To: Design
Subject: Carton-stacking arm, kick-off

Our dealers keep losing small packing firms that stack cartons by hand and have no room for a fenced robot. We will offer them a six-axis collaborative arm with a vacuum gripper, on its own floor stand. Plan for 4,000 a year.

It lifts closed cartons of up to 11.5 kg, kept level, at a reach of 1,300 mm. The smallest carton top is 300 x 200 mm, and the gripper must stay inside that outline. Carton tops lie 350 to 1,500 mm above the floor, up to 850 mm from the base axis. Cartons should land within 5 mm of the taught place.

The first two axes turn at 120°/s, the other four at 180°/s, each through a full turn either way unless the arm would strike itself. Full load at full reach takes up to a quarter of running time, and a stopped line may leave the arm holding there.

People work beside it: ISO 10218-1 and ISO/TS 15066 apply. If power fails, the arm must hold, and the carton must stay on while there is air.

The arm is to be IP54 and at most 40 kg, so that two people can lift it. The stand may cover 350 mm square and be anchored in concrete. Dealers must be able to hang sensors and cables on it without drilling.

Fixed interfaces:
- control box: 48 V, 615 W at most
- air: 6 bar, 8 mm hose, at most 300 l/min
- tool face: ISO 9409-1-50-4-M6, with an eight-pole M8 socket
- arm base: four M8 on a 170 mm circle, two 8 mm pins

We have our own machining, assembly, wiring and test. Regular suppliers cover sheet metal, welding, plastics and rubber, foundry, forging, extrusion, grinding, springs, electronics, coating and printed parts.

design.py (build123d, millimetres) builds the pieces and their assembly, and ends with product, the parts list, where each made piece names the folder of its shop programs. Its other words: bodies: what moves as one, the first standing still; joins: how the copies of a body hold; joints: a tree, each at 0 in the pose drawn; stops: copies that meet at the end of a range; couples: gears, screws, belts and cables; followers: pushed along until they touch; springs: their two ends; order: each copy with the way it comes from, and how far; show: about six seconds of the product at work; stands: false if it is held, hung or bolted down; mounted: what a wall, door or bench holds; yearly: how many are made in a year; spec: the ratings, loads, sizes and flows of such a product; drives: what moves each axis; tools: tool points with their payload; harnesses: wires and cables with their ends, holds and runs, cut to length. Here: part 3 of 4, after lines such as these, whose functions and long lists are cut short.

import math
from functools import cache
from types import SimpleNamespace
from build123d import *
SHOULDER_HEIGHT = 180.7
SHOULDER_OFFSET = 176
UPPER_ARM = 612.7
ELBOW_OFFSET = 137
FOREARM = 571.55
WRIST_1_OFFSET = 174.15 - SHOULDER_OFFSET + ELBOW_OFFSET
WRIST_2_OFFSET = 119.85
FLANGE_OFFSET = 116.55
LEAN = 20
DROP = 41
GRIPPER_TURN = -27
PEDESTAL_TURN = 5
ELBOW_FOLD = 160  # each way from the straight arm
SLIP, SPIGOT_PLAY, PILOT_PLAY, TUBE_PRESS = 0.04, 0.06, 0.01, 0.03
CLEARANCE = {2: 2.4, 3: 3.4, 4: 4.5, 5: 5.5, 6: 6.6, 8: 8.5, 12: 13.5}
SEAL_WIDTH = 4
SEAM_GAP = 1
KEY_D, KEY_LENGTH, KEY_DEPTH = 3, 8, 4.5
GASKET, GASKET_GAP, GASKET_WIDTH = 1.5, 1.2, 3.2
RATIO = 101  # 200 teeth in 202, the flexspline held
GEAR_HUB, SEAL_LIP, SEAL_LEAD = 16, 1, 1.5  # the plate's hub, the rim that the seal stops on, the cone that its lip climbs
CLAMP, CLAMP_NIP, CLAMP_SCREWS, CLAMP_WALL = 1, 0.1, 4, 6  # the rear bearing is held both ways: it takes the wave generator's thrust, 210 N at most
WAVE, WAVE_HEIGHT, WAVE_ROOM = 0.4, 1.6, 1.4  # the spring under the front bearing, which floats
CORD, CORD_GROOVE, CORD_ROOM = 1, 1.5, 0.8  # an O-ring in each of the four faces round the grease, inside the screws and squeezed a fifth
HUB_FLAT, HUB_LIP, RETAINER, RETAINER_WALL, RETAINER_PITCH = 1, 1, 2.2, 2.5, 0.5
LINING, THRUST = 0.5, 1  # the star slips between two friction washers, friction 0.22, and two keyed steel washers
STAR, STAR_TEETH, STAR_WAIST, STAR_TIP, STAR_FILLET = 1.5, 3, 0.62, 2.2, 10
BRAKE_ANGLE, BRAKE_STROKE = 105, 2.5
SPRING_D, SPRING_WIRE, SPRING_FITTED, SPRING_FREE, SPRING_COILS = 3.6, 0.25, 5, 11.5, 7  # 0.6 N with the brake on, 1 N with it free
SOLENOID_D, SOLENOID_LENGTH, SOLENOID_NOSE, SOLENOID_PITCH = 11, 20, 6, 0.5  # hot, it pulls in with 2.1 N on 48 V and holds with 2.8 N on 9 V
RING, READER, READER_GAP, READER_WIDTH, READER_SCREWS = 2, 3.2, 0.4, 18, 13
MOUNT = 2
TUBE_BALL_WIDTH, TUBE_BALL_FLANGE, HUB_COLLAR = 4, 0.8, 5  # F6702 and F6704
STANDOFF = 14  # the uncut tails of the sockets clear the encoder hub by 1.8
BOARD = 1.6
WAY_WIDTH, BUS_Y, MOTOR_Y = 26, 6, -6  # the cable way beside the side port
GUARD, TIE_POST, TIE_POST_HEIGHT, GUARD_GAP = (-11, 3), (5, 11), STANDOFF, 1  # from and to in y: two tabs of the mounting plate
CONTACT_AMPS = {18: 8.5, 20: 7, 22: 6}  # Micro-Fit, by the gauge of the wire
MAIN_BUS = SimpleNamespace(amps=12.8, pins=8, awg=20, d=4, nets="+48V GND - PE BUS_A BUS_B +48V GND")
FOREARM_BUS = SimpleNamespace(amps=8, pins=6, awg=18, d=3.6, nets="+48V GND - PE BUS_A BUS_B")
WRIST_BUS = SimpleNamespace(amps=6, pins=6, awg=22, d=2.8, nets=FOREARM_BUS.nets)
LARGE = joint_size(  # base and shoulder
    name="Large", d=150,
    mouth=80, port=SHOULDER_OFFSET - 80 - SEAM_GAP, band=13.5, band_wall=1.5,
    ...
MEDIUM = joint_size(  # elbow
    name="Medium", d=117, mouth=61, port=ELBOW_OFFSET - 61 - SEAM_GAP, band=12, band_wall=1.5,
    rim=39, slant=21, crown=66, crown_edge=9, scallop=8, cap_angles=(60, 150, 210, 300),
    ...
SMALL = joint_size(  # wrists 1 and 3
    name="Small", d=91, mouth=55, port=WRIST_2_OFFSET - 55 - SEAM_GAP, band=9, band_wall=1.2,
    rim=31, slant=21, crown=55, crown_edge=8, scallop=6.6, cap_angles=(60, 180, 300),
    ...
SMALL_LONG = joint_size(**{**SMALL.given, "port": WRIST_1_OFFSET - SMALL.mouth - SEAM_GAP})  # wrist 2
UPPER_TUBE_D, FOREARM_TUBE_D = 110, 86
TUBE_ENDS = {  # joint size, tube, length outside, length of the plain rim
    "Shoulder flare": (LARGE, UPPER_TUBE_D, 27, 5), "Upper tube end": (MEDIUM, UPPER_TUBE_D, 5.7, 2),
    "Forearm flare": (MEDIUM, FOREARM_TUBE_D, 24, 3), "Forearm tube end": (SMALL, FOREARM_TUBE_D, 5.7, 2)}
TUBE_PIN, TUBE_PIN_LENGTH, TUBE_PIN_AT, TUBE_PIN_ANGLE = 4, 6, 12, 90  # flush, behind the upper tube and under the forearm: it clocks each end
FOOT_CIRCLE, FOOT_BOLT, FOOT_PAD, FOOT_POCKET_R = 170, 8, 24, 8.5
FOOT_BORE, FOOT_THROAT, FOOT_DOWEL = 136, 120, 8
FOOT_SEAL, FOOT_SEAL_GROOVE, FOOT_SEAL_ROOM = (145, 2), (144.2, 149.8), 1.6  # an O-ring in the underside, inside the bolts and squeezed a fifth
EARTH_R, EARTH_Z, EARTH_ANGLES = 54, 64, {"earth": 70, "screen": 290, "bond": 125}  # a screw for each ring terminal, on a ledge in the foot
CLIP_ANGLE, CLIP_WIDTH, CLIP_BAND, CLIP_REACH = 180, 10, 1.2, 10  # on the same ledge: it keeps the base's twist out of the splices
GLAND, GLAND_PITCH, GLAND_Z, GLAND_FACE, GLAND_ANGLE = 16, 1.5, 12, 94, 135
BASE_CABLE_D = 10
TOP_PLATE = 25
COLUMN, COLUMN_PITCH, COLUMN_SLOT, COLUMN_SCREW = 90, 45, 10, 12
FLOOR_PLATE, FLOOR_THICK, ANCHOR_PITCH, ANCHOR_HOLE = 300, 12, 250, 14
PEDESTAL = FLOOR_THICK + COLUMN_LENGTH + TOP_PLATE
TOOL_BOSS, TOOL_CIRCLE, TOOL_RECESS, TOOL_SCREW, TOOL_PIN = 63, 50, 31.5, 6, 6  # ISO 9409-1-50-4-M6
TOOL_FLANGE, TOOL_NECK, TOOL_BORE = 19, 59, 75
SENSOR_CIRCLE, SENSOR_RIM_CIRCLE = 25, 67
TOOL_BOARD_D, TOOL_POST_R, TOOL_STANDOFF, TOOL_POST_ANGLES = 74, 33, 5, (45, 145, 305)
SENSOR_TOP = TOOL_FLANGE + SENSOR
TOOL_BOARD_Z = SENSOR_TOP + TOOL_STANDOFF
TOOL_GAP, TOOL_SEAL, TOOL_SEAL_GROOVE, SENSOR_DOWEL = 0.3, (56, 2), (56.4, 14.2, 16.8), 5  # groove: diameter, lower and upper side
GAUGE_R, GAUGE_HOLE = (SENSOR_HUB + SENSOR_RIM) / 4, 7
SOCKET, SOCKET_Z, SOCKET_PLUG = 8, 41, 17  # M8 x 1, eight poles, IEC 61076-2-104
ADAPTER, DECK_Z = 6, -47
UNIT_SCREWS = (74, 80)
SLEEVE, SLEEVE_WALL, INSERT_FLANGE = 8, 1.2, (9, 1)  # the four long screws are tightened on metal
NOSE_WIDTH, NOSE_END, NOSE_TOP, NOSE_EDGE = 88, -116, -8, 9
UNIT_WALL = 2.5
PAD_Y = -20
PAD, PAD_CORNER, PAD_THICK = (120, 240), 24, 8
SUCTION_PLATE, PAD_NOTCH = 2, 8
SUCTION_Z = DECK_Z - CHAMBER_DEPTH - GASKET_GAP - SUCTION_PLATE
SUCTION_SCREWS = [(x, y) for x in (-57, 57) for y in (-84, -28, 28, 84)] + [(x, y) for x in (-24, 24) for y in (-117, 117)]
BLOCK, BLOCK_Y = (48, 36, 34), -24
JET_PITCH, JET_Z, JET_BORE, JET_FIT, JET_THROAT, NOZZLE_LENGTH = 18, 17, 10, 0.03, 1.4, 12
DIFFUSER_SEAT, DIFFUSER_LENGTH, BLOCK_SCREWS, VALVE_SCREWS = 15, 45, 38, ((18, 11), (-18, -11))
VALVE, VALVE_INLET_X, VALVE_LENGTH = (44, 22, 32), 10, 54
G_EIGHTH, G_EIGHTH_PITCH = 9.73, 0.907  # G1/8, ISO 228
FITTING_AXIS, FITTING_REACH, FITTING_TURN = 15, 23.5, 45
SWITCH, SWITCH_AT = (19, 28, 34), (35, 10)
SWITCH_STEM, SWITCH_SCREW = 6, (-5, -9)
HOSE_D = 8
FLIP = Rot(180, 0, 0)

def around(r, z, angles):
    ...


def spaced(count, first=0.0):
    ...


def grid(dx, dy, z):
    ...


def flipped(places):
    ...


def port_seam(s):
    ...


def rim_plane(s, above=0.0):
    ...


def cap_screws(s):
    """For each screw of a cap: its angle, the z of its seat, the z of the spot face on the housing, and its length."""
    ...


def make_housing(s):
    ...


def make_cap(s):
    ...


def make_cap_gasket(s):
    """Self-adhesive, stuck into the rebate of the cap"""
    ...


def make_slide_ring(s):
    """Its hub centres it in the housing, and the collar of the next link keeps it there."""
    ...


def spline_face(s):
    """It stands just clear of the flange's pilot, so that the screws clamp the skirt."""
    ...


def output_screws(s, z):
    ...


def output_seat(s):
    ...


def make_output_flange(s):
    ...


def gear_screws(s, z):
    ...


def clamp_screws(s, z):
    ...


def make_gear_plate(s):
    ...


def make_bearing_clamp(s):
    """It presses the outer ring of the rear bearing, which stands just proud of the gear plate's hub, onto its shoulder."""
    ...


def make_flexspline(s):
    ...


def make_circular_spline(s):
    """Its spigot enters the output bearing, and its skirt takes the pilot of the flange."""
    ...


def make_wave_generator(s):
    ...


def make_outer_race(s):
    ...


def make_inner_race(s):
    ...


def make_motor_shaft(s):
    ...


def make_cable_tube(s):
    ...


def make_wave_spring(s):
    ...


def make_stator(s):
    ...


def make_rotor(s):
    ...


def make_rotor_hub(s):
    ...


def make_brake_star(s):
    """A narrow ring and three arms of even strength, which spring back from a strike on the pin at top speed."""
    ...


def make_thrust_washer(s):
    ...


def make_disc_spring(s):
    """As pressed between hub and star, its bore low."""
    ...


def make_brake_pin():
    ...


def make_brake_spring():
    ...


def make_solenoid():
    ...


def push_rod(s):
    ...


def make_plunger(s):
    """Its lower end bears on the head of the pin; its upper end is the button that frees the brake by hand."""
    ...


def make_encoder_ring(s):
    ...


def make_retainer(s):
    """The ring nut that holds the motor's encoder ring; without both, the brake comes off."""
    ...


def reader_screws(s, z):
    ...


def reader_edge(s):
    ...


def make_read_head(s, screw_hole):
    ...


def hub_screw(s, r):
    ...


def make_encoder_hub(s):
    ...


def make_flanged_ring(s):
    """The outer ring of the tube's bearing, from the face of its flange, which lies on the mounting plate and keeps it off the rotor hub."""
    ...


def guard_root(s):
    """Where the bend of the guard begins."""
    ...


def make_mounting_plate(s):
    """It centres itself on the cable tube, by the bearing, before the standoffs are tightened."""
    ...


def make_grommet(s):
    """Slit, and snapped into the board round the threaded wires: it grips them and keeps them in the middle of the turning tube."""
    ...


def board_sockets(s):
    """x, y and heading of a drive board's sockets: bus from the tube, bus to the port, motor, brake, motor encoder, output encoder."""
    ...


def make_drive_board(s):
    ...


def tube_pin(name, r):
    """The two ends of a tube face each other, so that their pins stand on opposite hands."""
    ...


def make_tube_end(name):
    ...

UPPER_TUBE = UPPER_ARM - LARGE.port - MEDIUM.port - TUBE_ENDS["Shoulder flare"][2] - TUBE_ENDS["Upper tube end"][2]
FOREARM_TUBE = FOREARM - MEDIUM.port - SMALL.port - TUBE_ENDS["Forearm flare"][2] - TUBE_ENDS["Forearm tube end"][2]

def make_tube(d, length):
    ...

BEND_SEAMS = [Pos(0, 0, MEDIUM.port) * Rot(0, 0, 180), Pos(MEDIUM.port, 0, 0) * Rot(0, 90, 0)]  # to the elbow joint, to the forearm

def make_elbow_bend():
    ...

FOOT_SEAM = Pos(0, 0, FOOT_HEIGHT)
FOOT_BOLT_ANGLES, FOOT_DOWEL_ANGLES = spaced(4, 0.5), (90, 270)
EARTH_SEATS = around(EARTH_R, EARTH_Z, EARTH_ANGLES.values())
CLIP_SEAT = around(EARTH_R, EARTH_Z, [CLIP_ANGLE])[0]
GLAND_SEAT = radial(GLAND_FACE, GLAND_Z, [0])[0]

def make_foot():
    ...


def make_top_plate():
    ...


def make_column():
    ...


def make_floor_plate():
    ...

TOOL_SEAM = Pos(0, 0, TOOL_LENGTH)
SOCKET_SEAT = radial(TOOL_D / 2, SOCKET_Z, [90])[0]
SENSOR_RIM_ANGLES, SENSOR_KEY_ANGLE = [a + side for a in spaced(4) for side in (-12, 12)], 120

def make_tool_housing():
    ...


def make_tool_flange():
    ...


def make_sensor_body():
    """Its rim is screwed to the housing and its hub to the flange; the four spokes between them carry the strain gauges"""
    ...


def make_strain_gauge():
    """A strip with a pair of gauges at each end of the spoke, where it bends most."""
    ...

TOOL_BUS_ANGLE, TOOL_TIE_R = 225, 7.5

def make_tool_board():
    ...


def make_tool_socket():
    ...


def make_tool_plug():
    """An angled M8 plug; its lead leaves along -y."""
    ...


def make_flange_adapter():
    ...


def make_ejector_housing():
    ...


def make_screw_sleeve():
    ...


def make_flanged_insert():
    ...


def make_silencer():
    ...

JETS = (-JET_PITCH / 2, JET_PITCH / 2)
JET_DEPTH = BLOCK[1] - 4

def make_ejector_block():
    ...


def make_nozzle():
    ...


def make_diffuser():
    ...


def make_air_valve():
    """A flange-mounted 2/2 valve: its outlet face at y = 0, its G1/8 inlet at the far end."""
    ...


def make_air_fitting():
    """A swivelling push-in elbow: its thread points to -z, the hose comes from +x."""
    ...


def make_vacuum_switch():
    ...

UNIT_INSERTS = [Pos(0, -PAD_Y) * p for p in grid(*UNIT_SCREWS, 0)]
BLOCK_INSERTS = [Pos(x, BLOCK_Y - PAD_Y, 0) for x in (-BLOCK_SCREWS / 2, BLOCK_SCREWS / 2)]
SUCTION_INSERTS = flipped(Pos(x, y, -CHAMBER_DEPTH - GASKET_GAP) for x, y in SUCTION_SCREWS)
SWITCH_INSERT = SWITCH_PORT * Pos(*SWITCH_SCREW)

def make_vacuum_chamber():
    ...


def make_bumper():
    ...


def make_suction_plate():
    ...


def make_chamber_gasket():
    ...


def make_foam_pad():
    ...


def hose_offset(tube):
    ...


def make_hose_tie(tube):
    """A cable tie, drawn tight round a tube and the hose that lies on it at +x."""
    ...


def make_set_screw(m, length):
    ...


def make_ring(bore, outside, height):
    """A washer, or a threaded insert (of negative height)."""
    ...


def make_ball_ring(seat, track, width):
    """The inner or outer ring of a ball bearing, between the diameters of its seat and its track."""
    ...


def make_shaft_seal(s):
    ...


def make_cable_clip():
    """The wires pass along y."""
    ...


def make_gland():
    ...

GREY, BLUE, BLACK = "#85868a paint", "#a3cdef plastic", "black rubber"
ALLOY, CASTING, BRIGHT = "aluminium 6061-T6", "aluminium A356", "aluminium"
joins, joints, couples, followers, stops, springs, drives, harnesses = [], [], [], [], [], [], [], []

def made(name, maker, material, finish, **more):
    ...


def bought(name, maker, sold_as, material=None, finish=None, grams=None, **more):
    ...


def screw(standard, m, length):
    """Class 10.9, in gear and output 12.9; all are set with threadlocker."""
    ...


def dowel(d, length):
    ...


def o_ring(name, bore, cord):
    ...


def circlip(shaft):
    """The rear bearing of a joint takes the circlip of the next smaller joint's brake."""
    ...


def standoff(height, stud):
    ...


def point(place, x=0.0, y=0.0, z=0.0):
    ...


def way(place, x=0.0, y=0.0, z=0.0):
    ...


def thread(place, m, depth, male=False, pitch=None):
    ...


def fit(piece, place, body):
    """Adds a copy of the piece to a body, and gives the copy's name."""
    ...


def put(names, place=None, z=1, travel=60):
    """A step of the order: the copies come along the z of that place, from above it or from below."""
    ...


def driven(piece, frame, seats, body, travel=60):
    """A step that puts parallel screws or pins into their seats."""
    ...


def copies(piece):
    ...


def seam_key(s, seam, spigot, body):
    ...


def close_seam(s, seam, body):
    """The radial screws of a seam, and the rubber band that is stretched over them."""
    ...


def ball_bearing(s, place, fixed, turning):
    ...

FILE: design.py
def build_joint(name, s, frame, body, seam, output, limits, shim=False):
    """One servo module. Its housing stands at frame, on body; its output flange sits in the collar at seam, on the body named output.
    With a shim in place of half its disc springs it brakes half as hard."""
    n, grams = s.name, s.grams
    out = seam * Pos(0, 0, s.mouth + SEAM_GAP)
    rotor, catch, armature = f"{name} rotor", f"{name} brake pin", f"{name} plunger"
    brake = frame * around(s.pin_r, 0, [BRAKE_ANGLE])[0]

    def at(z, place=frame):
        return place * Pos(0, 0, z)

    housing = fit(made("Long wrist housing" if s is SMALL_LONG else f"{n} housing", lambda: make_housing(s), CASTING, GREY), frame, body)
    slide_ring = fit(made(f"{n} slide ring", lambda: make_slide_ring(s), "PA6", "#d8d8d8 plastic"), at(-s.mouth), body)

    # gear and output
    gear = f"strain wave reducer, hat component set {s.gear}, 200 and 202 teeth, 101 to 1"
    roller = f"crossed roller bearing for hat set {s.gear}, {s.gear_d} mm, sealed, with bolt holes"
    flexspline = fit(bought(f"{n} flexspline", lambda: make_flexspline(s), gear, "alloy steel", "bright steel", grams["flexspline"]), frame, body)
    spline = fit(bought(f"{n} circular spline", lambda: make_circular_spline(s), gear, "alloy steel", "grey steel", grams["spline"]), out, output)
    cam = fit(bought(f"{n} wave generator", lambda: make_wave_generator(s), gear, "alloy steel", "bright steel", grams["cam"]), frame, rotor)
    outer_race = fit(bought(f"{n} output bearing outer ring", lambda: make_outer_race(s), roller, "bearing steel", "ground steel", grams["outer"]), frame, body)
    inner_race = fit(bought(f"{n} output bearing inner ring", lambda: make_inner_race(s), roller, "bearing steel", "ground steel", grams["inner"],
                            threads=[thread(p, s.screw, 2.5 * s.screw) for p in output_screws(s, s.race_z)]), out, output)
    plate = fit(made(f"{n} gear plate", lambda: make_gear_plate(s), ALLOY, BRIGHT), frame, body)
    flange = fit(made(f"{n} output flange", lambda: make_output_flange(s), ALLOY, BRIGHT), out, output)
    tube = fit(made(f"{n} cable tube", lambda: make_cable_tube(s), "stainless steel 304", "stainless steel"), out, output)
    shaft = fit(made(f"{n} motor shaft", lambda: make_motor_shaft(s), "stainless steel 420", "stainless steel"), frame, rotor)
    rear = ball_bearing(s, at(s.rear_z), body, rotor)
    rear_clip = fit(circlip(s.shaft), at(s.rear_top), rotor)
    clamp = fit(made(f"{n} bearing clamp", lambda: make_bearing_clamp(s), "spring steel", "blackened steel"), at(s.rear_z - CLAMP), body)
    front = ball_bearing(s, at(s.front_z), output, rotor)
    preload = fit(bought(f"{n} wave spring", lambda: make_wave_spring(s), f"wave spring washer for bearings, {s.ball_d - 0.4} x {s.ball_d - 5.2} x {WAVE}, 60 N",
                         "spring steel", "bright steel", 1, flexible=True), at(s.wave_z + (WAVE_ROOM - WAVE_HEIGHT) / 2, out), output)
    lip_seal = bought(f"{n} shaft seal", lambda: make_shaft_seal(s), f"rotary shaft seal {s.track} x {s.seal_d} x {SEAL_WIDTH}, nbr", "rubber", BLACK, s.shaft / 8)
    seal, front_seal = fit(lip_seal, at(s.seat - SEAL_LIP - SEAL_WIDTH), body), fit(lip_seal, at(s.front_seal_z + SEAL_WIDTH, out) * FLIP, output)
    flange_ring = fit(o_ring(f"{n} gear seal", s.flange_ring, CORD), at(spline_face(s) - CORD_ROOM / 2, out), output)
    spline_ring = fit(o_ring(f"{n} spline seal", s.gear_ring, CORD), at(s.spline_ring_z, out), output)
    brim_rings = [fit(o_ring(f"{n} brim seal", s.brim_ring, CORD), at(z), body) for z in (s.plate_z + CORD_ROOM / 2, s.brim_z - CORD_ROOM / 2)]

    # motor
    motor = f"frameless torque motor {s.stator} x {s.stack}, bore {s.rotor_bore}, {s.motor}"
    stator = fit(bought(f"{n} stator", lambda: make_stator(s), motor, "electrical steel and copper", "copper", grams["stator"] + grams["windings"]), frame, body)
    magnets = fit(bought(f"{n} rotor", lambda: make_rotor(s), motor, "magnets on steel", "nickel", grams["rotor"]), frame, rotor)
    hub = fit(made(f"{n} rotor hub", lambda: make_rotor_hub(s), ALLOY, BRIGHT, threads=[thread(Pos(0, 0, s.hub_top), s.ring_bore, s.hub_thread, True, RETAINER_PITCH)]), frame, rotor)

    # brake: without power the spring lifts the pin between the arms of the star, which slips between its friction washers until the rotor stands
    star = fit(made(f"{n} brake star", lambda: make_brake_star(s), "spring steel", "blackened steel"), at(s.star_z) * Rot(0, 0, BRAKE_ANGLE + 180 / STAR_TEETH), f"{name} star")
    disc = bought(f"{n} disc spring", lambda: make_disc_spring(s), f"disc spring for ball bearings {s.disc_d} x {s.star_seat + 0.5} x {s.disc}, free height {s.disc_free}, {s.disc_force} N",
                  "spring steel", "blackened steel", grams["disc"], flexible=True)
    nest, packing = (s.discs // 2, s.discs * s.disc) if shim else (s.discs, 0)
    discs = [fit(bought("Brake shim", lambda: make_ring(s.star_seat + 0.1, s.star_seat + 10, packing), f"shim ring DIN 988 {s.star_seat} x {s.star_seat + 10} x {packing}", "steel", "steel", 8.6),
                 at(s.disc_z), rotor)] if shim else []
    discs += [*[fit(disc, at(s.disc_z + packing - 0.1 + k * s.disc), rotor) for k in range(nest)],  # two nests, rim to rim
              *[fit(disc, at(s.thrust_z + 0.1 - k * s.disc) * FLIP, rotor) for k in reversed(range(nest))]]
    washer = made(f"{n} thrust washer", lambda: make_thrust_washer(s), "spring steel", "blackened steel")
    lining = bought(f"{n} friction washer", lambda: make_ring(s.star_seat + 0.2, s.star_ring, LINING), f"friction washer {s.star_ring} x {s.star_seat + 0.2} x {LINING}, dry running, friction 0.22",
                    "phenolic laminate", "brown plastic", 0.4)
    washers = [fit(washer, at(z), rotor) for z in (s.thrust_z, s.clip_z - THRUST)]
    linings = [fit(lining, at(z), rotor) for z in (s.star_z - LINING, s.star_z + STAR)]
    clip = fit(circlip(s.star_seat), at(s.clip_z) * Rot(0, 0, 90), rotor)
    coil = f"tubular push solenoid 11 x 20, 72 ohm, stroke 2.5, 2 N on 48 V at 5% duty, holds 2.8 N on 9 V, 2 W lasting, rod {push_rod(s):.1f}"
    solenoid = fit(bought(f"{n} brake solenoid", make_solenoid, coil, "steel and copper", "zinc steel", 11,
                          threads=[thread(Pos(), SOLENOID_NOSE, 3, True, SOLENOID_PITCH)]), at(s.mount_top, brake), body)
    plunger = fit(bought(f"{n} solenoid plunger", lambda: make_plunger(s), coil, "steel", "steel", 2), at(s.mount_top, brake), armature)
    pin = fit(made("Brake pin", make_brake_pin, "alloy steel 42CrMo4", "blackened steel"), at(s.pin_z, brake), catch)
    spring = fit(made("Brake spring", make_brake_spring, "spring steel", "steel"), at(s.spring_z, brake), body)

    # encoders and drive board
    encoder_ring = bought(f"{n} encoder ring", lambda: make_encoder_ring(s), f"axial magnetic encoder ring {s.ring_d} x {s.ring_bore} x {RING}", "magnet on steel", "dark grey plastic", s.ring_d / 3)
    motor_ring, output_ring = fit(encoder_ring, at(s.ring_z), rotor), fit(encoder_ring, at(s.upper_ring_z, out), output)
    motor_head = fit(bought(f"{n} motor read head", lambda: make_read_head(s, 2), f"magnetic encoder read head for ring {s.ring_d}, 17 bit, SPI, 3.3 V, with leads", "FR4", "green plastic", 2,
                            threads=[thread(p, 2, READER) for p in reader_screws(s, READER)]), at(s.mount_z - READER), body)
    output_head = fit(bought(f"{n} output read head", lambda: make_read_head(s, CLEARANCE[2]), f"absolute magnetic encoder read head for ring {s.ring_d}, 20 bit, multiturn, SPI, 3.3 V, with leads",
                             "FR4", "green plastic", 2), at(s.mount_top), body)
    encoder_hub = fit(made(f"{n} encoder hub", lambda: make_encoder_hub(s), ALLOY, BRIGHT), frame, output)
    retainer = fit(made(f"{n} encoder retainer", lambda: make_retainer(s), ALLOY, BRIGHT,
                        threads=[thread(Pos(0, 0, RETAINER), s.ring_bore, RETAINER, pitch=RETAINER_PITCH)]), at(s.ring_z + RING), rotor)
    mount = fit(made(f"{n} mounting plate", lambda: make_mounting_plate(s), "aluminium 5052-H32", BRIGHT), at(s.mount_z), body)
    sold = f"flanged thin section ball bearing {s.tube} x {s.tube_ball} x {TUBE_BALL_WIDTH}, shielded", "bearing steel", "ground steel", s.tube / 8
    steady = [fit(bought(f"Tube bearing {s.tube} outer ring", lambda: make_flanged_ring(s), *sold), at(s.mount_top) * FLIP, body),
              fit(bought(f"Tube bearing {s.tube} inner ring", lambda: make_ball_ring(s.tube, s.tube + 2, TUBE_BALL_WIDTH), *sold), at(s.tube_ball_top - TUBE_BALL_WIDTH), output)]
    grommet = fit(bought(f"{n} grommet", lambda: make_grommet(s), f"slit rubber grommet for a {s.tube_bore + 1} mm hole, bore {s.bus['J1'].d}, {BOARD} mm panel",
                         "rubber", BLACK, 1), at(s.board_z), body)
    board = fit(made(f"{n} drive board", lambda: make_drive_board(s), "FR4", "green"), at(s.board_z), body)
    gasket = fit(made(f"{n} cap gasket", lambda: make_cap_gasket(s), "rubber EPDM", BLACK), frame * rim_plane(s, GASKET_GAP - GASKET).location, body)
    cap = fit(made(f"{n} cap", lambda: make_cap(s), "ASA", BLUE), frame, body)

    joins.extend([[stator, housing, "glue"], [magnets, hub, "glue"], [output_ring, encoder_hub, "glue"], [gasket, cap, "glue"], [hub, shaft, "press"],
                  [cam, shaft, "press"], [rear[1], shaft, "press"], [front[1], shaft, "press"], [tube, flange, "press"], [seal, plate, "press"], [front_seal, flange, "press"],
                  [steady[0], mount, "press"], [slide_ring, housing, "press"], [clip, hub, "snap"], [rear_clip, shaft, "snap"], [grommet, board, "snap"]])

    # the housing carries the next link at the base and the shoulder, the output flange at the other joints
    carried = s is LARGE
    axis = {"at": point(frame), "axis": way(frame, z=1)}
    joints.extend([{"name": name, "type": "hinge", "on": output if carried else body, "moves": body if carried else output, **axis, "range": limits},
                   {"name": rotor, "type": "hinge", "on": body, "moves": rotor, **axis},
                   {"name": f"{name} star slip", "type": "hinge", "on": rotor, "moves": f"{name} star", **axis, "holds_by": [linings[0], star]},
                   *[{"name": slide, "type": "slide", "on": body, "moves": moved, "at": point(brake, z=s.pin_z), "axis": axis["axis"], "range": [0, BRAKE_STROKE]}
                     for slide, moved in ((f"{name} brake", armature), (catch, catch))]])
    followers.append({"joint": catch, "between": [pin, plunger], "toward": 1})
    couples.append({"follows": rotor, "drive": name, "ratio": -RATIO if carried else RATIO, "between": [cam, flexspline if carried else spline], "unit": True})
    stops.extend({"joint": f"{name} brake", "at": end, "between": [plunger, solenoid]} for end in (0, BRAKE_STROKE))
    springs.append({"copy": spring, "from": [body, point(brake, z=s.spring_z)], "to": [catch, point(brake, z=s.spring_z + SPRING_FITTED)]})
    drives.extend([{"joint": name, "by": [stator, magnets], "rated": s.rated, "peak": s.peak, "speed": s.speed, "brake": True},
                   {"joint": f"{name} brake", "by": [solenoid, plunger], "rated": 2, "peak": 2, "speed": 100}])

    def from_output(names):
        return put(names, frame, -1, 1.2 * s.d)

    def from_rear(names):
        return put(names, frame, 1, 1.2 * s.d)

    steps = [put(housing), from_output(stator),
             {"group": f"{name} gear plate", "steps": [
                 put(plate), from_output(seal), {"group": f"{name} shaft", "steps": [put(shaft), from_rear(rear), from_rear(rear_clip)]}, from_output(f"@{name} shaft"),
                 from_output(clamp), driven(screw("ISO7380", 3, 8), frame, clamp_screws(s, s.rear_z - CLAMP), body), from_rear(hub), from_rear(magnets), from_output(brim_rings[0])]},
             from_output(f"@{name} gear plate"), from_output(flexspline),
             {"group": f"{name} output bearing", "steps": [put([outer_race, inner_race]), from_rear(brim_rings[1])]}, from_output(f"@{name} output bearing"),
             driven(screw("ISO4762", s.screw, s.gear_screw), frame, flipped(gear_screws(s, s.race_z + 1)), body),
             from_output(cam), from_output(front),  # pressed on with the rotor hub standing on an anvil
             {"group": f"{name} circular spline", "steps": [put(spline), from_rear(spline_ring)]}, from_output(f"@{name} circular spline"), from_output(slide_ring),
             {"group": f"{name} output", "steps": [put(flange), seam_key(s, seam, flange, output), *map(from_rear, [front_seal, tube, preload, flange_ring])]}, from_output(f"@{name} output"),
             driven(screw("ISO4762", s.screw, s.output_screw), out, output_screws(s, output_seat(s)), output),
             *map(from_rear, [*discs, washers[0], linings[0], star, linings[1], washers[1], clip, motor_ring, retainer, spring, pin]),
             {"group": f"{name} encoder deck", "steps": [put(mount), from_rear(steady), from_output(motor_head), from_rear(output_head),
                                                         driven(screw("ISO4762", 2, 8), frame, reader_screws(s, s.mount_top + READER), body), from_rear([solenoid, plunger])]},
             from_rear(f"@{name} encoder deck"), driven(standoff(STANDOFF, 8), frame, around(s.post_r, s.mount_top, s.post_angles), body),
             {"group": f"{name} output encoder", "steps": [put(encoder_hub), from_output(output_ring)]}, from_rear(f"@{name} output encoder"),
             driven(bought("Set screw M3x5", lambda: make_set_screw(3, 5), "ISO4026 M3x5"), frame, [hub_screw(s, (s.tube - PILOT_PLAY) / 2 + 5)], output, 12),
             from_rear(board), driven(screw("ISO4762", 3, 6), frame, around(s.post_r, s.board_z + BOARD, s.post_angles), body)]
    closing = [{"group": f"{name} cap", "steps": [put(cap), from_output(gasket)]}, from_rear(f"@{name} cap"),
               put([fit(screw("ISO4762", 3, length), frame * around(s.cap_screw_r, seat, [a])[0], body) for a, seat, _, length in cap_screws(s)], frame)]
    return SimpleNamespace(name=name, s=s, frame=frame, housing=housing, board=board, grommet=grommet, mount=mount, stator=stator, solenoid=solenoid, heads=(motor_head, output_head),
                           group={"group": f"{name} joint", "steps": steps}, closing=closing)


def build_tube(name, d, length, ends, seams, body):
    """A tube with its two bonded and pinned ends, between two seams."""
    first, second = [fit(made(end, lambda end=end: make_tube_end(end), ALLOY, BRIGHT), seam, body) for end, seam in zip(ends, seams)]
    tube = fit(made(name, lambda: make_tube(d, length), "aluminium 6063-T6", BRIGHT), seams[0] * Pos(0, 0, TUBE_ENDS[ends[0]][2]), body)
    joins.extend([[first, tube, "glue"], [second, tube, "glue"]])
    keys = [seam_key(TUBE_ENDS[end][0], seam, copy, body) for end, seam, copy in zip(ends, seams, (first, second))]
    pins = [driven(dowel(TUBE_PIN, TUBE_PIN_LENGTH), seam, [tube_pin(end, d / 2 - TUBE_PIN_LENGTH)], body, 12) for end, seam in zip(ends, seams)]
    joins.extend([step["put"][0], copy, "press"] for step, copy in zip(pins, (first, second)))
    return [{"group": name, "steps": [put(tube), put(first, seams[0], -1), put(second, seams[1], -1), *pins, *keys]}, put(f"@{name}", seams[0])]


# ---------------------------------------------------------------- the chain of frames
def next_wrist(offset):
    return Plane((0, 0, -offset), (0, 0, 1), (1, 0, 0)).location


ELBOW_BENT = 90 + DROP - LEAN
STAND = Rot(0, 0, PEDESTAL_TURN)
FOOT = STAND * Pos(0, 0, PEDESTAL) * Rot(0, 0, GLAND_ANGLE)
J1 = Pos(0, 0, PEDESTAL + SHOULDER_HEIGHT)
J2 = J1 * Plane((SHOULDER_OFFSET, 0, 0), (0, 0, 1), (1, 0, 0)).location * Rot(0, 0, LEAN)
J3 = J2 * Pos(UPPER_ARM, 0, 0) * Rot(0, 0, 180)
BEND = J3 * Pos(0, 0, -ELBOW_OFFSET) * Rot(0, 0, 180 + ELBOW_BENT)

J4 = BEND * Plane((FOREARM, 0, 0), (-1, 0, 0), (0, 0, -1)).location
J5 = J4 * Rot(0, 0, DROP) * next_wrist(WRIST_1_OFFSET)
J6 = J5 * Rot(0, 0, 90) * next_wrist(WRIST_2_OFFSET)
TOOL = Pos((J6 * Pos(0, 0, -FLANGE_OFFSET)).position) * Rot(0, 0, GRIPPER_TURN)
PORTS = [frame * port_seam(s) for frame, s in zip((J1, J2, J3, J4, J5, J6), (LARGE, LARGE, MEDIUM, SMALL, SMALL_LONG, SMALL))]
FULL = [-360, 360]

base = build_joint("base", LARGE, J1, "shoulder link", FOOT * FOOT_SEAM, "stand", FULL, shim=True)  # it holds no weight, and a hard stop would throw the carton
shoulder = build_joint("shoulder", LARGE, J2, "upper arm", PORTS[0], "shoulder link", FULL)
elbow = build_joint("elbow", MEDIUM, J3, "upper arm", BEND * BEND_SEAMS[0], "forearm", [-ELBOW_FOLD - ELBOW_BENT, ELBOW_FOLD - ELBOW_BENT])
wrist_1 = build_joint("wrist 1", SMALL, J4, "forearm", PORTS[4], "wrist 1 link", FULL)
wrist_2 = build_joint("wrist 2", SMALL_LONG, J5, "wrist 1 link", PORTS[5], "wrist 2 link", FULL)
wrist_3 = build_joint("wrist 3", SMALL, J6, "wrist 2 link", TOOL * TOOL_SEAM, "tool", FULL)
modules = [base, shoulder, elbow, wrist_1, wrist_2, wrist_3]


def build_stand():
    floor = fit(made("Floor plate", make_floor_plate, "mild steel S235", "dark grey paint"), STAND, "stand")
    column = fit(made("Column", make_column, "aluminium 6063-T6", BRIGHT), STAND * Pos(0, 0, FLOOR_THICK), "stand")
    top = fit(made("Top plate", make_top_plate, ALLOY, BRIGHT), STAND * Pos(0, 0, PEDESTAL - TOP_PLATE), "stand")
    foot = fit(made("Foot", make_foot, ALLOY, BRIGHT), FOOT, "stand")
    seal = fit(o_ring("Foot seal", *FOOT_SEAL), FOOT * Pos(0, 0, FOOT_SEAL_ROOM / 2), "stand")
    pins = driven(dowel(FOOT_DOWEL, 20), FOOT, around(FOOT_CIRCLE / 2, -12, FOOT_DOWEL_ANGLES), "stand")
    joins.extend([pin, top, "press"] for pin in pins["put"])
    return [put(floor), put(column, STAND), driven(screw("ISO10642", COLUMN_SCREW, 35), STAND, flipped(grid(COLUMN_PITCH, COLUMN_PITCH, 0)), "stand"), put(top, STAND),
            driven(screw("ISO10642", COLUMN_SCREW, 45), STAND, grid(COLUMN_PITCH, COLUMN_PITCH, PEDESTAL), "stand"), pins,
            {"group": "foot", "steps": [put(foot), put(seal, FOOT, -1)]}, put("@foot", STAND),
            driven(screw("ISO4762", FOOT_BOLT, 40), FOOT, around(FOOT_CIRCLE / 2, FOOT_PAD, FOOT_BOLT_ANGLES), "stand", 120),
            driven(screw("ISO4762", 4, 8), FOOT, [seat * Pos(0, 0, 0.8) for seat in EARTH_SEATS], "stand"),
            driven(bought("Cable clip", make_cable_clip, f"nylon P-clip {MAIN_BUS.d} mm, {CLIP_WIDTH} wide, M4", "PA6", "black plastic", 0.55, flexible=True), FOOT, [CLIP_SEAT], "stand"),
            driven(screw("ISO4762", 4, 10), FOOT, [CLIP_SEAT * Pos(0, 0, 2 * CLIP_BAND)], "stand"),
            driven(bought("Cable gland", make_gland, f"GLAND M{GLAND}", finish="black plastic"), FOOT, [GLAND_SEAT], "stand")]


def build_tool_end():
    housing = fit(made("Tool housing", make_tool_housing, ALLOY, BRIGHT), TOOL, "tool")
    flange = fit(made("Tool flange", make_tool_flange, "aluminium 7075-T6", BRIGHT), TOOL, "tool")
    sensor = fit(made("Force sensor body", make_sensor_body, "aluminium 7075-T6", BRIGHT), TOOL * Pos(0, 0, TOOL_FLANGE), "tool")
    gauges = driven(bought("Strain gauge", make_strain_gauge, "silicon strain gauges on a carrier, two half bridges, 1000 ohm, gauge factor 140, with leads",
                           "polyimide", "#c8862a plastic", 0.1), TOOL, around(GAUGE_R, SENSOR_TOP, spaced(4)), "tool")
    seal = fit(o_ring("Tool seal", *TOOL_SEAL), TOOL * Pos(0, 0, sum(TOOL_SEAL_GROOVE[1:]) / 2), "tool")
    pins = driven(dowel(SENSOR_DOWEL, 10), TOOL, around(SENSOR_CIRCLE / 2, TOOL_FLANGE - 6, spaced(2)), "tool")
    key = driven(dowel(KEY_D, KEY_LENGTH), TOOL, around(SENSOR_RIM_CIRCLE / 2, TOOL_FLANGE - KEY_DEPTH, [SENSOR_KEY_ANGLE]), "tool")
    joins.extend([*[[gauge, sensor, "glue"] for gauge in gauges["put"]], *[[pin, flange, "press"] for pin in pins["put"]], [*key["put"], housing, "press"]])
    board = fit(made("Tool board", make_tool_board, "FR4", "green"), TOOL * Pos(0, 0, TOOL_BOARD_Z), "tool")
    socket = bought("Tool socket", make_tool_socket, "M8 panel connector, 8 poles, front mounting, with leads", "brass", "nickel", 6,
                    threads=[thread(Pos(), SOCKET, 7, True, 1), thread(Pos(0, 0, 7), SOCKET, 4.5, True, 1)])
    return {"group": "tool end", "steps": [
        put(housing), key, {"group": "sensor", "steps": [put(sensor), gauges]}, put("@sensor", TOOL),
        driven(screw("ISO4762", 4, 16), TOOL, around(SENSOR_RIM_CIRCLE / 2, SENSOR_TOP, SENSOR_RIM_ANGLES), "tool"),
        {"group": "tool face", "steps": [put(flange), pins, put(seal, TOOL)]}, put("@tool face", TOOL, -1),
        driven(screw("ISO7380", 5, 16), TOOL, around(SENSOR_CIRCLE / 2, SENSOR_TOP, spaced(4, 0.5)), "tool"),
        driven(standoff(TOOL_STANDOFF, 4), TOOL, around(TOOL_POST_R, SENSOR_TOP, TOOL_POST_ANGLES), "tool"), put(board, TOOL),
        driven(screw("ISO4762", 3, 5), TOOL, around(TOOL_POST_R, TOOL_BOARD_Z + BOARD, TOOL_POST_ANGLES), "tool"), driven(socket, TOOL, [SOCKET_SEAT], "tool")]}


DECK = TOOL * Pos(0, PAD_Y, DECK_Z)
BLOCK_SEAT = TOOL * Pos(0, BLOCK_Y, DECK_Z)
VALVE_SEAT = BLOCK_SEAT * Pos(0, BLOCK[1] / 2, JET_Z)
FITTING_SEAT = VALVE_SEAT * Pos(VALVE_INLET_X, VALVE_LENGTH, 0) * Rot(-90, 0, 0) * Rot(0, 0, -FITTING_TURN)
SWITCH_SEAT = TOOL * Pos(*SWITCH_AT, DECK_Z)
SUCTION_SEAT = TOOL * Pos(0, PAD_Y, SUCTION_Z)


def build_gripper():
    """Air runs from the fitting through valve, nozzles and diffusers to the silencer, and draws the chamber and the holes of the pad empty."""
    forward, back = Rot(90, 0, 0), Rot(-90, 0, 0)
    adapter = fit(made("Flange adapter", make_flange_adapter, ALLOY, "white paint"), TOOL, "tool")
    pin = fit(dowel(TOOL_PIN, 10), TOOL * Pos(0, TOOL_CIRCLE / 2, -5), "tool")
    chamber = fit(made("Vacuum chamber", make_vacuum_chamber, "PA6-GF30", "#2c2c31 plastic"), DECK, "tool")
    bumper = fit(made("Bumper", make_bumper, "rubber EPDM", "#3c3b42 rubber"), DECK, "tool")
    gasket = fit(made("Chamber gasket", make_chamber_gasket, "rubber EPDM", BLACK), SUCTION_SEAT * Pos(0, 0, SUCTION_PLATE + (GASKET_GAP - GASKET) / 2), "tool")
    plate = fit(made("Suction plate", make_suction_plate, "aluminium 5052-H32", BRIGHT), SUCTION_SEAT, "tool")
    pad = fit(made("Foam pad", make_foam_pad, "foam", "black foam"), SUCTION_SEAT * Pos(0, 0, -PAD_THICK), "tool")
    block = fit(made("Ejector block", make_ejector_block, ALLOY, BRIGHT), BLOCK_SEAT, "tool")
    housing = fit(made("Ejector housing", make_ejector_housing, "PBT-GF30", "white plastic"), TOOL * Pos(0, 0, DECK_Z), "tool")
    silencer = fit(made("Silencer", make_silencer, "felt", "dark grey felt"), TOOL * Pos(0, NOSE_END + UNIT_WALL, DECK_Z + 0.3) * Rot(-91, 0, 0) * Pos(0, -16, 0), "tool")
    inserts = [driven(bought(f"Insert M{m}", lambda m=m: make_ring(m, m + 1, -8), f"INSERT M{m}x8"), DECK, seats, "tool")
               for m, seats in ((4, BLOCK_INSERTS), (3, [SWITCH_INSERT]), (3, SUCTION_INSERTS))]
    inserts.append(driven(bought("Insert M5", make_flanged_insert, "flanged heat-set insert M5 x 8, brass", "brass", "brass", 1,
                                 threads=[thread(Pos(0, 0, INSERT_FLANGE[1]), 5, 9)]), DECK, UNIT_INSERTS, "tool"))
    sleeves = driven(bought("Screw sleeve", make_screw_sleeve, f"plain aluminium spacer for M5, {SLEEVE} x {-ADAPTER - DECK_Z - INSERT_FLANGE[1]}", "aluminium", BRIGHT, 2.8),
                     DECK * Pos(0, 0, INSERT_FLANGE[1]), UNIT_INSERTS, "tool")
    nozzles = driven(made("Nozzle", make_nozzle, "brass C360", "brass"), BLOCK_SEAT, [Pos(x, JET_DEPTH - BLOCK[1] / 2, JET_Z) * forward for x in JETS], "tool")
    diffusers = driven(made("Diffuser", make_diffuser, ALLOY, BRIGHT), BLOCK_SEAT, [Pos(x, DIFFUSER_SEAT - BLOCK[1] / 2, JET_Z) * forward for x in JETS], "tool")
    valve = fit(bought("Air valve", make_air_valve, "solenoid valve 2/2, normally open, flange mounted, G1/8, 24 V 2 W, 8 bar", "PBT and brass", "black plastic", 85,
                       threads=[thread(Pos(VALVE_INLET_X, VALVE_LENGTH, 0) * back, G_EIGHTH, 8, pitch=G_EIGHTH_PITCH)]), VALVE_SEAT, "tool")
    fitting = fit(bought("Air fitting", make_air_fitting, "push-in elbow G1/8, 8 mm tube, swivelling, 10 bar", "brass and PBT", "#6ea6e6 plastic", 14,
                         threads=[thread(Pos(), G_EIGHTH, 6, True, G_EIGHTH_PITCH)]), FITTING_SEAT, "tool")
    switch = fit(bought("Vacuum switch", make_vacuum_switch, "vacuum switch with display and valve output, 0 to -1 bar, 24 V, 6 mm plug-in port", "PBT", "white plastic", 25), SWITCH_SEAT, "tool")
    plug = bought("Tool plug", make_tool_plug, "M8 cable connector, 8 poles, angled, moulded", "TPU", "black plastic", 8, threads=[thread(Pos(0, 0, 7), SOCKET, 4.5, pitch=1)])
    joins.extend([[pin, adapter, "press"], [pad, plate, "glue"], [bumper, chamber, "glue"], [silencer, housing, "glue"],
                  *[[c, chamber, "press"] for step in inserts for c in step["put"]], *[[c, block, "press"] for c in nozzles["put"] + diffusers["put"]]])
    ejector = [put(block), nozzles, diffusers, driven(o_ring("Valve seal", 25, 1.5), VALVE_SEAT, [back * Pos(0, 0, -0.6)], "tool"), put(valve, VALVE_SEAT * back),
               driven(screw("ISO4762", 3, 30), VALVE_SEAT, [Pos(x, VALVE[1], z) * back for x, z in VALVE_SCREWS], "tool")]
    steps = [put(chamber), *inserts, put(bumper, TOOL), put(gasket, TOOL, -1), put(plate, TOOL, -1),
             driven(screw("ISO10642", 3, 10), SUCTION_SEAT, flipped(Pos(x, y, 0) for x, y in SUCTION_SCREWS), "tool"), put(pad, TOOL, -1),
             driven(o_ring("Suction seal", 8, 1.5), BLOCK_SEAT, [Pos(x, 0, 0.6) for x in JETS], "tool"), {"group": "ejector", "steps": ejector}, put("@ejector", TOOL),
             driven(screw("ISO7380", 4, 40), DECK * Pos(0, 0, BLOCK[2]), BLOCK_INSERTS, "tool"),
             driven(o_ring("Switch seal", SWITCH_STEM, 1.5), SWITCH_SEAT, [Pos(0, 0, -1.4)], "tool"), put(switch, TOOL), driven(screw("ISO4762", 3, 40), SWITCH_SEAT, [Pos(*SWITCH_SCREW, SWITCH[2])], "tool"),
             {"group": "ejector cover", "steps": [put(housing), put(silencer, TOOL, -1)]}, put("@ejector cover", TOOL), sleeves, put(fitting, FITTING_SEAT, travel=20)]
    return [{"group": "adapter", "steps": [put(adapter), put(pin, TOOL)]}, put("@adapter", TOOL, -1),
            driven(screw("ISO10642", TOOL_SCREW, 14), TOOL, flipped(around(TOOL_CIRCLE / 2, -ADAPTER, spaced(4, 0.5))), "tool"),
            {"group": "gripper", "steps": steps}, put("@gripper", TOOL, -1),
            *[{"put": [fit(screw("ISO7380", 5, 55), TOOL * seat, "tool")], "path": [[0, 0, 56], [80 * v for v in way(TOOL, *seat.position)]]} for seat in grid(*UNIT_SCREWS, 0)],
            driven(plug, TOOL, [SOCKET_SEAT], "tool", 20)]


bend = fit(made("Elbow bend", make_elbow_bend, CASTING, GREY), BEND, "forearm")
order = [*build_stand(),
         base.group, put("@base joint", J1), *close_seam(LARGE, FOOT * FOOT_SEAM, "stand"),
         shoulder.group, put("@shoulder joint", J2), *close_seam(LARGE, PORTS[0], "shoulder link"),
         *build_tube("Upper tube", UPPER_TUBE_D, UPPER_TUBE, ("Shoulder flare", "Upper tube end"), (PORTS[1], PORTS[2]), "upper arm"), *close_seam(LARGE, PORTS[1], "upper arm"),
         elbow.group, put("@elbow joint", PORTS[2], -1), *close_seam(MEDIUM, PORTS[2], "upper arm"),
         put(bend, J3, -1), *close_seam(MEDIUM, BEND * BEND_SEAMS[0], "forearm"),
         *build_tube("Forearm tube", FOREARM_TUBE_D, FOREARM_TUBE, ("Forearm flare", "Forearm tube end"), (BEND * BEND_SEAMS[1], PORTS[3]), "forearm"),
         *close_seam(MEDIUM, BEND * BEND_SEAMS[1], "forearm"),
         wrist_1.group, put("@wrist 1 joint", PORTS[3], -1), *close_seam(SMALL, PORTS[3], "forearm"),
         wrist_2.group, put("@wrist 2 joint", PORTS[4], -1), *close_seam(SMALL, PORTS[4], "wrist 1 link"),
         wrist_3.group, put("@wrist 3 joint", PORTS[5], -1), *close_seam(SMALL, PORTS[5], "wrist 2 link"),
         build_tool_end(), put("@tool end", TOOL, -1), *close_seam(SMALL, TOOL * TOOL_SEAM, "tool"),
         *[put(module.grommet, module.frame, travel=10) for module in modules], *[step for module in modules for step in module.closing], *build_gripper()]

# 48 V, 12.8 A: from the control box, which limits the arm to 615 W and whose stop button cuts it; base cable, then board to board with RS-485 and earth (J1 from the tube, J2 to the port).
# Two wires a pole lead to the elbow. Fuses of 8 A on the elbow's board and 6 A on each wrist's guard the thinner wires beyond.
# In the foot, four step-down crimp splices in heat-shrink sleeves join the base cable's cores to the fine wires: each supply core to two, each data core to one.
# The earth core and the screen's drain wire end on a screw each in the foot; from a third the earth goes on to a post of every housing and to the tool end.
# 12 V, 0.6 A and 3.3 V, 0.5 A: made on each drive board, for the gate drivers, and for processors and encoders.
# Motor: three half bridges, J3 (MR60, 30 A, for 20 A held and 23 at peak, in the elbow 15.5 and 16; in the wrists VH, 10 A, for 8.4).
# Motor encoder: SPI, J5, to the drive's processor. Output encoder: SPI, J6, to a second processor, which can cut gate drivers and brake.
# Brake solenoid: J4, on 48 V through two low-side switches in series, one for each processor. It pulls in on the full 48 V for 50 ms, and is then held by pulses, 9 V in the mean.
# 24 V, 0.6 A and 2 at peak, and 3.3 V: made on the tool board
# Strain gauges: two converters, J3 to J6. Tool socket: J2; its lead feeds the vacuum switch, which drives the air valve.
BUS_COLOURS = {"+48V": "red", "GND": "black", "BUS_A": "white", "BUS_B": "blue", "PE": "green-yellow"}
ENCODER = (("+3V3", "red"), ("GND", "black"), ("SCK{}", "yellow"), ("MISO{}", "green"), ("MOSI{}", "blue"), ("CS{}", "white"))
TOOL_PINS = (("AI2", "white"), ("AI3", "brown"), ("DI1", "green"), ("DI0", "yellow"), ("+24V", "grey"), ("DO1", "pink"), ("DO0", "blue"), ("GND", "red"))


def end(copy, by, place, out, row, **more):
    return {"on": copy, "by": by, "at": point(place), "out": way(place, *out), "row": way(place, *row), **more}


def leads(name, after, unit, socket, length, place, through, wires, cover=None):
    """The leads of a bought unit, with their plug on a board."""
    run = ["unit", length, *[point(place, *p) for p in through], "board"]
    harnesses.append({"name": name, "after": after, "ends": {"unit": unit, "board": socket}, "runs": [{"via": run, "cover": cover} if cover else run],
                      "wires": [[net, f"unit.{pin}", f"board.{pin}", size, amps] for pin, (net, size, amps) in enumerate(wires, 1)]})


def wire_module(m):
    s, frame, sockets, name = m.s, m.frame, board_sockets(m.s), m.name.capitalize()
    top = s.board_z + BOARD

    def plug(ref):
        return {"board": m.board, "ref": ref}

    under_guard = s.stack_top + s.overhang / 2 + 0.4
    coil = frame * Pos(s.stator / 2 - s.stator_rim - 0.4, MOTOR_Y / 2, under_guard)
    x, y, _ = sockets["J3"]
    over = [(s.way_x + 4, MOTOR_Y, top + 14), (x + 8, y + 2, top + 25)] if s.name == "Small" else []  # an upright socket; the larger boards have a lying one
    leads(f"{name} motor", m.stator, end(m.stator, "lead", coil, (1, 0, 0), (0, 1, 0), pitch=s.phase_pitch),
          {**plug("J3"), "after": m.board, **({} if over else {"out": way(frame, x=1)})}, s.leads["motor"], frame, [(s.way_x + 2, MOTOR_Y, under_guard), (s.way_x + 3 * s.phase_pitch, MOTOR_Y, s.mount_z - 4), *over],
          [(net, f"AWG{s.phase_wire} PTFE {colour}", s.phase_amps) for net, colour in zip("UVW", ("red", "yellow", "black"))])
    case = frame * around(s.pin_r, s.mount_top + SOLENOID_LENGTH, [BRAKE_ANGLE])[0] * Pos(0, -3.8, 0)
    leads(f"{name} brake", m.board, end(m.solenoid, "lead", case, (0, 0, 1), (1, 0, 0), pitch=1.5), plug("J4"), s.leads["brake"], frame, [],
          [("+48V", "AWG26 red", 0.13), ("BRAKE", "AWG26 black", 0.13)])
    reader = frame * Rot(0, 0, s.reader_angle)
    for kind, head, ref, z, side in (("motor", m.heads[0], "J5", s.mount_z - READER / 2, -1), ("output", m.heads[1], "J6", s.mount_top + READER / 2, 1)):
        leads(f"{name} {kind} encoder", m.board, end(head, "lead", reader * Pos(reader_edge(s), 2 * side, z), (1, 0, 0), (0, 1, 0), pitch=0.8),
              {**plug(ref), "keyed": "by a label"}, s.leads[f"{kind} encoder"], reader,
              [(s.post_r - 1, 2 * side, s.board_z - 3), (s.post_r - 1, 2.5 * side, top + 6), (s.post_r - 6.5, 5 * side, top + 14)],
              [(net.format("_B" if kind == "output" else ""), f"AWG30 PTFE {colour}", 0.03) for net, colour in ENCODER])


def bus_wires(kind, starts, second):
    """Loose, fine-stranded wires, free to twist, one from each start to a pin of the second end."""
    nets, wires = kind.nets.split(), []
    for pin, (net, start) in enumerate(zip(nets, starts), 1):
        if net != "-":
            size, amps = (26, 0.05) if net.startswith("BUS") else (kind.awg, 0 if net == "PE" else kind.amps / nets.count(net))
            wires.append([f"+48V_FUSED>{net}" if net == "+48V" and kind is not MAIN_BUS else net, start, f"{second}.{pin}", f"AWG{size} PTFE flex {BUS_COLOURS[net]}", amps])
    return wires


def from_centre(m):
    """From the grommet down the cable tube, in which the wires twist."""
    return [point(m.frame, z=z) for z in ((m.s.tube_top + m.s.tube_z) / 2, m.s.tube_z)]


def bus_plug(board, ref, kind, **more):
    return {"board": board, "ref": ref, "amps": CONTACT_AMPS[kind.awg], "keyed": "by their reach", **more}


def at_tube(m):
    """One end of a bus: socket J1, the grommet, the length between them, and the way on."""
    grommet = {"by": m.grommet, "at": point(m.frame, z=m.s.board_z + BOARD / 2), "along": way(m.frame, z=1), "after": m.grommet}
    return bus_plug(m.board, "J1", m.s.bus["J1"], out=way(m.frame, x=1)), grommet, m.s.leads["J1"], from_centre(m)


def at_port(m):
    """The other: socket J2, the tie on the post of the mounting plate, the length between them, and the way out through the window.
    The tie goes on the plate as a wide loop, and is drawn tight by its tail once the plug has passed."""
    s = m.s
    tie = {"tie": m.mount, "at": point(m.frame, guard_root(s) + 2 * MOUNT + s.bus["J2"].d / 2, sum(TIE_POST) / 2, s.mount_top + TIE_POST_HEIGHT - 2), "along": way(m.frame, z=1), "after": m.mount}
    return bus_plug(m.board, "J2", s.bus["J2"], out=way(m.frame, x=1)), tie, s.leads["J2"], [point(m.frame, s.r - 3, 6, s.star_z + 6), point(m.frame, s.r - 1, 2, 3)]


def bus(name, after, kind, first, second, free, through=(), cover=None):
    (start, start_hold, start_tail, out), (stop, stop_hold, stop_tail, back) = first, second
    run = ["first", free, *out, *through, *back[::-1], "second"]
    harnesses.append({"name": name, "after": after, "ends": {"in": start, "out": stop}, "holds": {"first": start_hold, "second": stop_hold},
                      "runs": [["in", start_tail, "first"], {"via": run, "cover": cover} if cover else run, ["second", stop_tail, "out"]],
                      "wires": bus_wires(kind, [f"in.{pin + 1}" for pin in range(kind.pins)], "out")})


for module in modules:
    wire_module(module)

GLAND_MOUTH = FOOT * GLAND_SEAT
base_plug, base_grommet, base_tail, base_way = at_tube(base)
BASE_CORES = {  # size and colour, amps, and where it ends in the foot
    "+48V": (2.5, "red", MAIN_BUS.amps, "splices.1"), "GND": (2.5, "black", MAIN_BUS.amps, "splices.2"), "BUS_A": (0.25, "white", 0.05, "splices.3"),
    "BUS_B": (0.25, "blue", 0.05, "splices.4"), "PE": (2.5, "green-yellow", 0, "earth.1"), "SCREEN": (0.5, "grey", 0, "screen.1")}
harnesses.append({
    "name": "Base cable", "after": "@base joint",
    "ends": {"box": {"by": "open", "at": point(FOOT, 320, 0, BASE_CABLE_D / 2 + 0.5 - PEDESTAL), "out": way(FOOT, x=-1)},
             "strip": {"by": "strip", "at": point(FOOT, 55, 0, GLAND_Z), "along": way(FOOT, x=-1)},
             "splices": {"by": "splice", "at": point(FOOT, 0, 0, GLAND_Z + 6), "along": way(FOOT, x=-1), "row": way(FOOT, y=1), "pitch": 5},
             "board": {**base_plug, "fitted_in_place": True},  # pinned after threading: it does not pass the gland
             **{name: end(f"Cap screw M4x8-{k}", "ring M4", FOOT * seat, (-1, 0, 0), (0, 0, 1), after=f"Cap screw M4x8-{k}") for k, (name, seat) in enumerate(zip(EARTH_ANGLES, EARTH_SEATS), 1)}},
    "holds": {"gland": {"by": "Cable gland-1", "at": point(GLAND_MOUTH, z=10), "along": way(FOOT, x=-1)}, "grommet": base_grommet,
              "clip": {"by": "Cable clip-1", "at": point(FOOT * CLIP_SEAT, -CLIP_REACH, 0, MAIN_BUS.d / 2 + CLIP_BAND), "along": way(FOOT * CLIP_SEAT, y=1), "after": "Cable clip-1"},
              "fork": {"at": point(FOOT, 35, 0, GLAND_Z + 3), "along": way(FOOT, -1, 0, 0.3)}, "merge": {"at": point(FOOT, -32, 24, 42), "along": way(FOOT, -0.3, 0.3, 1)}},
    "runs": [["box", 845, *[point(FOOT, x, 0, z) for x, z in ((185, 80 - PEDESTAL), (165, -400), (172, -70))], "gland", 49, "strip", 21, "fork", 36, "splices"],
             ["splices", 55, "merge", 41, "clip", 230, point(FOOT, -30, -20, 60), point(FOOT, -5, -8, 60), *base_way[::-1], "grommet", base_tail, "board"],
             ["fork", 90, "earth"], ["fork", 90, "screen"], ["merge", 31, "bond"]],
    "cables": [{"kind": "3x2.5 + twisted pair 2x0.25 screened black cable", "d": BASE_CABLE_D, "from": "box", "to": "strip",
                "cores": [[net, str(pin), str(pin), f"{colour} {size} mm2", amps] for pin, (net, (size, colour, amps, _)) in enumerate(BASE_CORES.items(), 1)]}],
    "wires": [*[[net, f"strip.{pin}", stop, f"{size} mm2 {colour}", amps] for pin, (net, (size, colour, amps, stop)) in enumerate(BASE_CORES.items(), 1)],
              *bus_wires(MAIN_BUS, ["bond.1" if net in ("PE", "-") else BASE_CORES[net][3] for net in MAIN_BUS.nets.split()], "board")]})
bus("Shoulder bus", "@shoulder joint", MAIN_BUS, at_port(base), at_tube(shoulder), 188)
bus("Upper arm bus", "@elbow joint", MAIN_BUS, at_port(shoulder), at_port(elbow), 594, cover="ties")
bus("Forearm bus", "@wrist 1 joint", FOREARM_BUS, at_tube(elbow), at_port(wrist_1), 734, [point(BEND, 0, 0, 45), point(BEND, 18, 0, 18), point(BEND, MEDIUM.port)])
bus("Wrist 1 bus", "@wrist 2 joint", WRIST_BUS, at_tube(wrist_1), at_port(wrist_2), 154)
bus("Wrist 2 bus", "@wrist 3 joint", WRIST_BUS, at_tube(wrist_2), at_port(wrist_3), 139)
TOOL_TIE = TOOL * Rot(0, 0, TOOL_BUS_ANGLE) * Pos(TOOL_TIE_R, 0, TOOL_BOARD_Z + BOARD + WRIST_BUS.d / 2)
bus("Tool bus", "@tool end", WRIST_BUS, at_tube(wrist_3),
    (bus_plug("Tool board-1", "J1", WRIST_BUS, after="Tool board-1"), {"tie": "Tool board-1", "at": point(TOOL_TIE), "along": way(TOOL_TIE, x=1), "after": "Tool board-1"}, 7, []), 124)

for spoke, seat in enumerate(around(GAUGE_R, SENSOR_TOP + 0.3, spaced(4))):
    leads(f"Gauge {spoke + 1}", "Tool board-1", end(f"Strain gauge-{spoke + 1}", "lead", TOOL * seat, (0, 0, 1), (0, 1, 0), pitch=0.8),
          {"board": "Tool board-1", "ref": f"J{3 + spoke}", "keyed": "by their reach"}, 32 if spoke == 1 else 28, TOOL * seat, [(0, 0, 14)],
          [(net, f"AWG32 PTFE {colour}", 0.01) for net, colour in (("+3V3", "red"), (f"BEND{spoke}", "green"), (f"SHEAR{spoke}", "white"), ("GND", "black"))])
leads("Tool socket", "Tool socket-1", end("Tool socket-1", "lead", TOOL * SOCKET_SEAT * Pos(0, 0, -7), (0, 0, -1), (0, 1, 0), pitch=0.7),
      {"board": "Tool board-1", "ref": "J2", "fitted_in_place": True}, 37, TOOL, [], [(net, f"AWG28 PTFE {colour}", 0.6 if net in ("+24V", "GND") else 0.1) for net, colour in TOOL_PINS])
harnesses.append({
    "name": "Gripper lead",
    "ends": {"plug": {**end("Tool socket-1", "M8 8", TOOL * SOCKET_SEAT * Pos(0, -14, SOCKET_PLUG), (0, -1, 0), (1, 0, 0)), "drawn": "Tool plug-1"},
             "switch": end("Vacuum switch-1", "mould", SWITCH_SEAT * Pos(SWITCH[0] / 2, -10, SWITCH[2] - 3), (1, 0, 0), (0, 1, 0))},
    "runs": [["plug", 135, point(TOOL, 55, 58, 28), point(TOOL, 72, 25, 0), "switch"]],
    "cables": [{"kind": "4x0.14 black cable", "d": 3.5, "from": "plug", "to": "switch",
                "cores": [[TOOL_PINS[pin - 1][0], str(pin), str(k), TOOL_PINS[pin - 1][1], 0.12] for k, pin in enumerate((5, 8, 7, 4), 1)]}]})
harnesses.append({
    "name": "Valve lead", "after": "Vacuum switch-1",
    "ends": {"valve": end("Air valve-1", "lead", VALVE_SEAT * Pos(-0.5, VALVE[1] + 15, 9), (1, 0, 0.4), (0, 1, 0), pitch=1.5),
             "switch": end("Vacuum switch-1", "JST PH 2", SWITCH_SEAT * Pos(-7, SWITCH[1] / 2, SWITCH[2] - 6), (0, 1, 0), (0, 0, 1))},
    "runs": [["valve", 40, point(TOOL, 20, 37, DECK_Z + 30), "switch"]], "wires": [["+24V", "valve.1", "switch.1", "AWG26 red", 0.09], ["VALVE", "valve.2", "switch.2", "AWG26 black", 0.09]]})


def hose_tie(tube, place):
    tie = fit(bought(f"Hose tie {tube}", lambda: make_hose_tie(tube), f"cable tie {10 * math.ceil(0.36 * tube)} x 3.6", "PA6", "black plastic", 2, flexible=True), place,
              "upper arm" if tube == UPPER_TUBE_D else "forearm")
    joins.append([tie, "Upper tube-1" if tube == UPPER_TUBE_D else "Forearm tube-1", "tie"])
    order.append({"put": [tie], "in_place": "tied"})
    return {"by": tie, "at": point(place, hose_offset(tube)), "along": way(place, z=1)}


harnesses.append({
    "name": "Air hose",
    "ends": {"supply": {"by": "open", "at": [80, 165, HOSE_D / 2], "out": [0, 0.6, 0.8]},
             "gripper": end("Air fitting-1", "fitting", FITTING_SEAT * Pos(FITTING_REACH, 0, FITTING_AXIS), (1, 0, 0), (0, 1, 0))},
    "holds": {"upper": hose_tie(UPPER_TUBE_D, PORTS[2] * Pos(0, 0, 52) * Rot(0, 0, 78)), "fore": hose_tie(FOREARM_TUBE_D, BEND * BEND_SEAMS[1] * Pos(0, 0, 228) * Rot(0, 0, 263))},
    "runs": [["supply", 2200, [130, 340, 70], [60, 490, 15], [0, 350, 10], [0, 180, 80], [-15, 90, 300], [-58, 80, 465], [-84, 85, 640], [-45, 115, 770], [35, 110, 910], [90, 20, 1000],
              [105, -95, 1045], [122, -160, 1097], [156, -200, 1214],
              "upper", 640, [188, -285, 1380], [160, -380, 1428], [112, -440, 1445], [62, -400, 1424], [43, -395, 1368],
              "fore", 1045, [57, -560, 1248], [95, -710, 1238], [147, -870, 1214], [196, -1000, 1160], [221, -1035, 1092], [232, -955, 1037], [245, -830, 995], "gripper"]],
    "cables": [{"kind": "blue PU hose 8x6", "d": HOSE_D, "from": "supply", "to": "gripper"}]})

if __name__ == "__main__":
    assembly = Compound(children=[
        *copies("Large housing"),  # Large housing
        *copies("Large slide ring"),  # Large slide ring
        *copies("Large flexspline"),  # Large flexspline
        *copies("Large circular spline"),  # Large circular spline
        *copies("Large wave generator"),  # Large wave generator
        *copies("Large output bearing outer ring"),  # Large output bearing outer ring
        *copies("Large output bearing inner ring"),  # Large output bearing inner ring
        *copies("Large gear plate"),  # Large gear plate
        *copies("Large output flange"),  # Large output flange
        *copies("Large cable tube"),  # Large cable tube
        *copies("Large motor shaft"),  # Large motor shaft
        *copies("Bearing 6806 outer ring"),  # Bearing 6806 outer ring
        *copies("Bearing 6806 inner ring"),  # Bearing 6806 inner ring
        *copies("Medium circlip"),  # Medium circlip
        *copies("Large bearing clamp"),  # Large bearing clamp
        *copies("Large wave spring"),  # Large wave spring
        *copies("Large shaft seal"),  # Large shaft seal
        *copies("Large gear seal"),  # Large gear seal
        *copies("Large spline seal"),  # Large spline seal
        *copies("Large brim seal"),  # Large brim seal
        *copies("Large stator"),  # Large stator
        *copies("Large rotor"),  # Large rotor
        *copies("Large rotor hub"),  # Large rotor hub
        *copies("Large brake star"),  # Large brake star
        *copies("Brake shim"),  # Brake shim
        *copies("Large disc spring"),  # Large disc spring
        *copies("Large thrust washer"),  # Large thrust washer
        *copies("Large friction washer"),  # Large friction washer
        *copies("Large circlip"),  # Large circlip
        *copies("Large brake solenoid"),  # Large brake solenoid
        *copies("Large solenoid plunger"),  # Large solenoid plunger
        *copies("Brake pin"),  # Brake pin
        *copies("Brake spring"),  # Brake spring
        *copies("Large encoder ring"),  # Large encoder ring
        *copies("Large motor read head"),  # Large motor read head
        *copies("Large output read head"),  # Large output read head
        *copies("Large encoder hub"),  # Large encoder hub
        *copies("Large encoder retainer"),  # Large encoder retainer
        *copies("Large mounting plate"),  # Large mounting plate
        *copies("Tube bearing 20 outer ring"),  # Tube bearing 20 outer ring
        *copies("Tube bearing 20 inner ring"),  # Tube bearing 20 inner ring
        *copies("Large grommet"),  # Large grommet
        *copies("Large drive board"),  # Large drive board
        *copies("Large cap gasket"),  # Large cap gasket
        *copies("Large cap"),  # Large cap
        *copies("Button screw M3x8"),  # Button screw M3x8
        *copies("Cap screw M5x40"),  # Cap screw M5x40
        *copies("Dowel 3x8"),  # Dowel 3x8
        *copies("Cap screw M5x30"),  # Cap screw M5x30
        *copies("Cap screw M2x8"),  # Cap screw M2x8
        *copies("Standoff M3x14"),  # Standoff M3x14
        *copies("Set screw M3x5"),  # Set screw M3x5
        *copies("Cap screw M3x6"),  # Cap screw M3x6
        *copies("Cap screw M3x25"),  # Cap screw M3x25
        *copies("Cap screw M3x35"),  # Cap screw M3x35
        *copies("Cap screw M3x50"),  # Cap screw M3x50
        *copies("Medium housing"),  # Medium housing
        *copies("Medium slide ring"),  # Medium slide ring
        *copies("Medium flexspline"),  # Medium flexspline
        *copies("Medium circular spline"),  # Medium circular spline
        *copies("Medium wave generator"),  # Medium wave generator
        *copies("Medium output bearing outer ring"),  # Medium output bearing outer ring
        *copies("Medium output bearing inner ring"),  # Medium output bearing inner ring
        *copies("Medium gear plate"),  # Medium gear plate
        *copies("Medium output flange"),  # Medium output flange
        *copies("Medium cable tube"),  # Medium cable tube
        *copies("Medium motor shaft"),  # Medium motor shaft
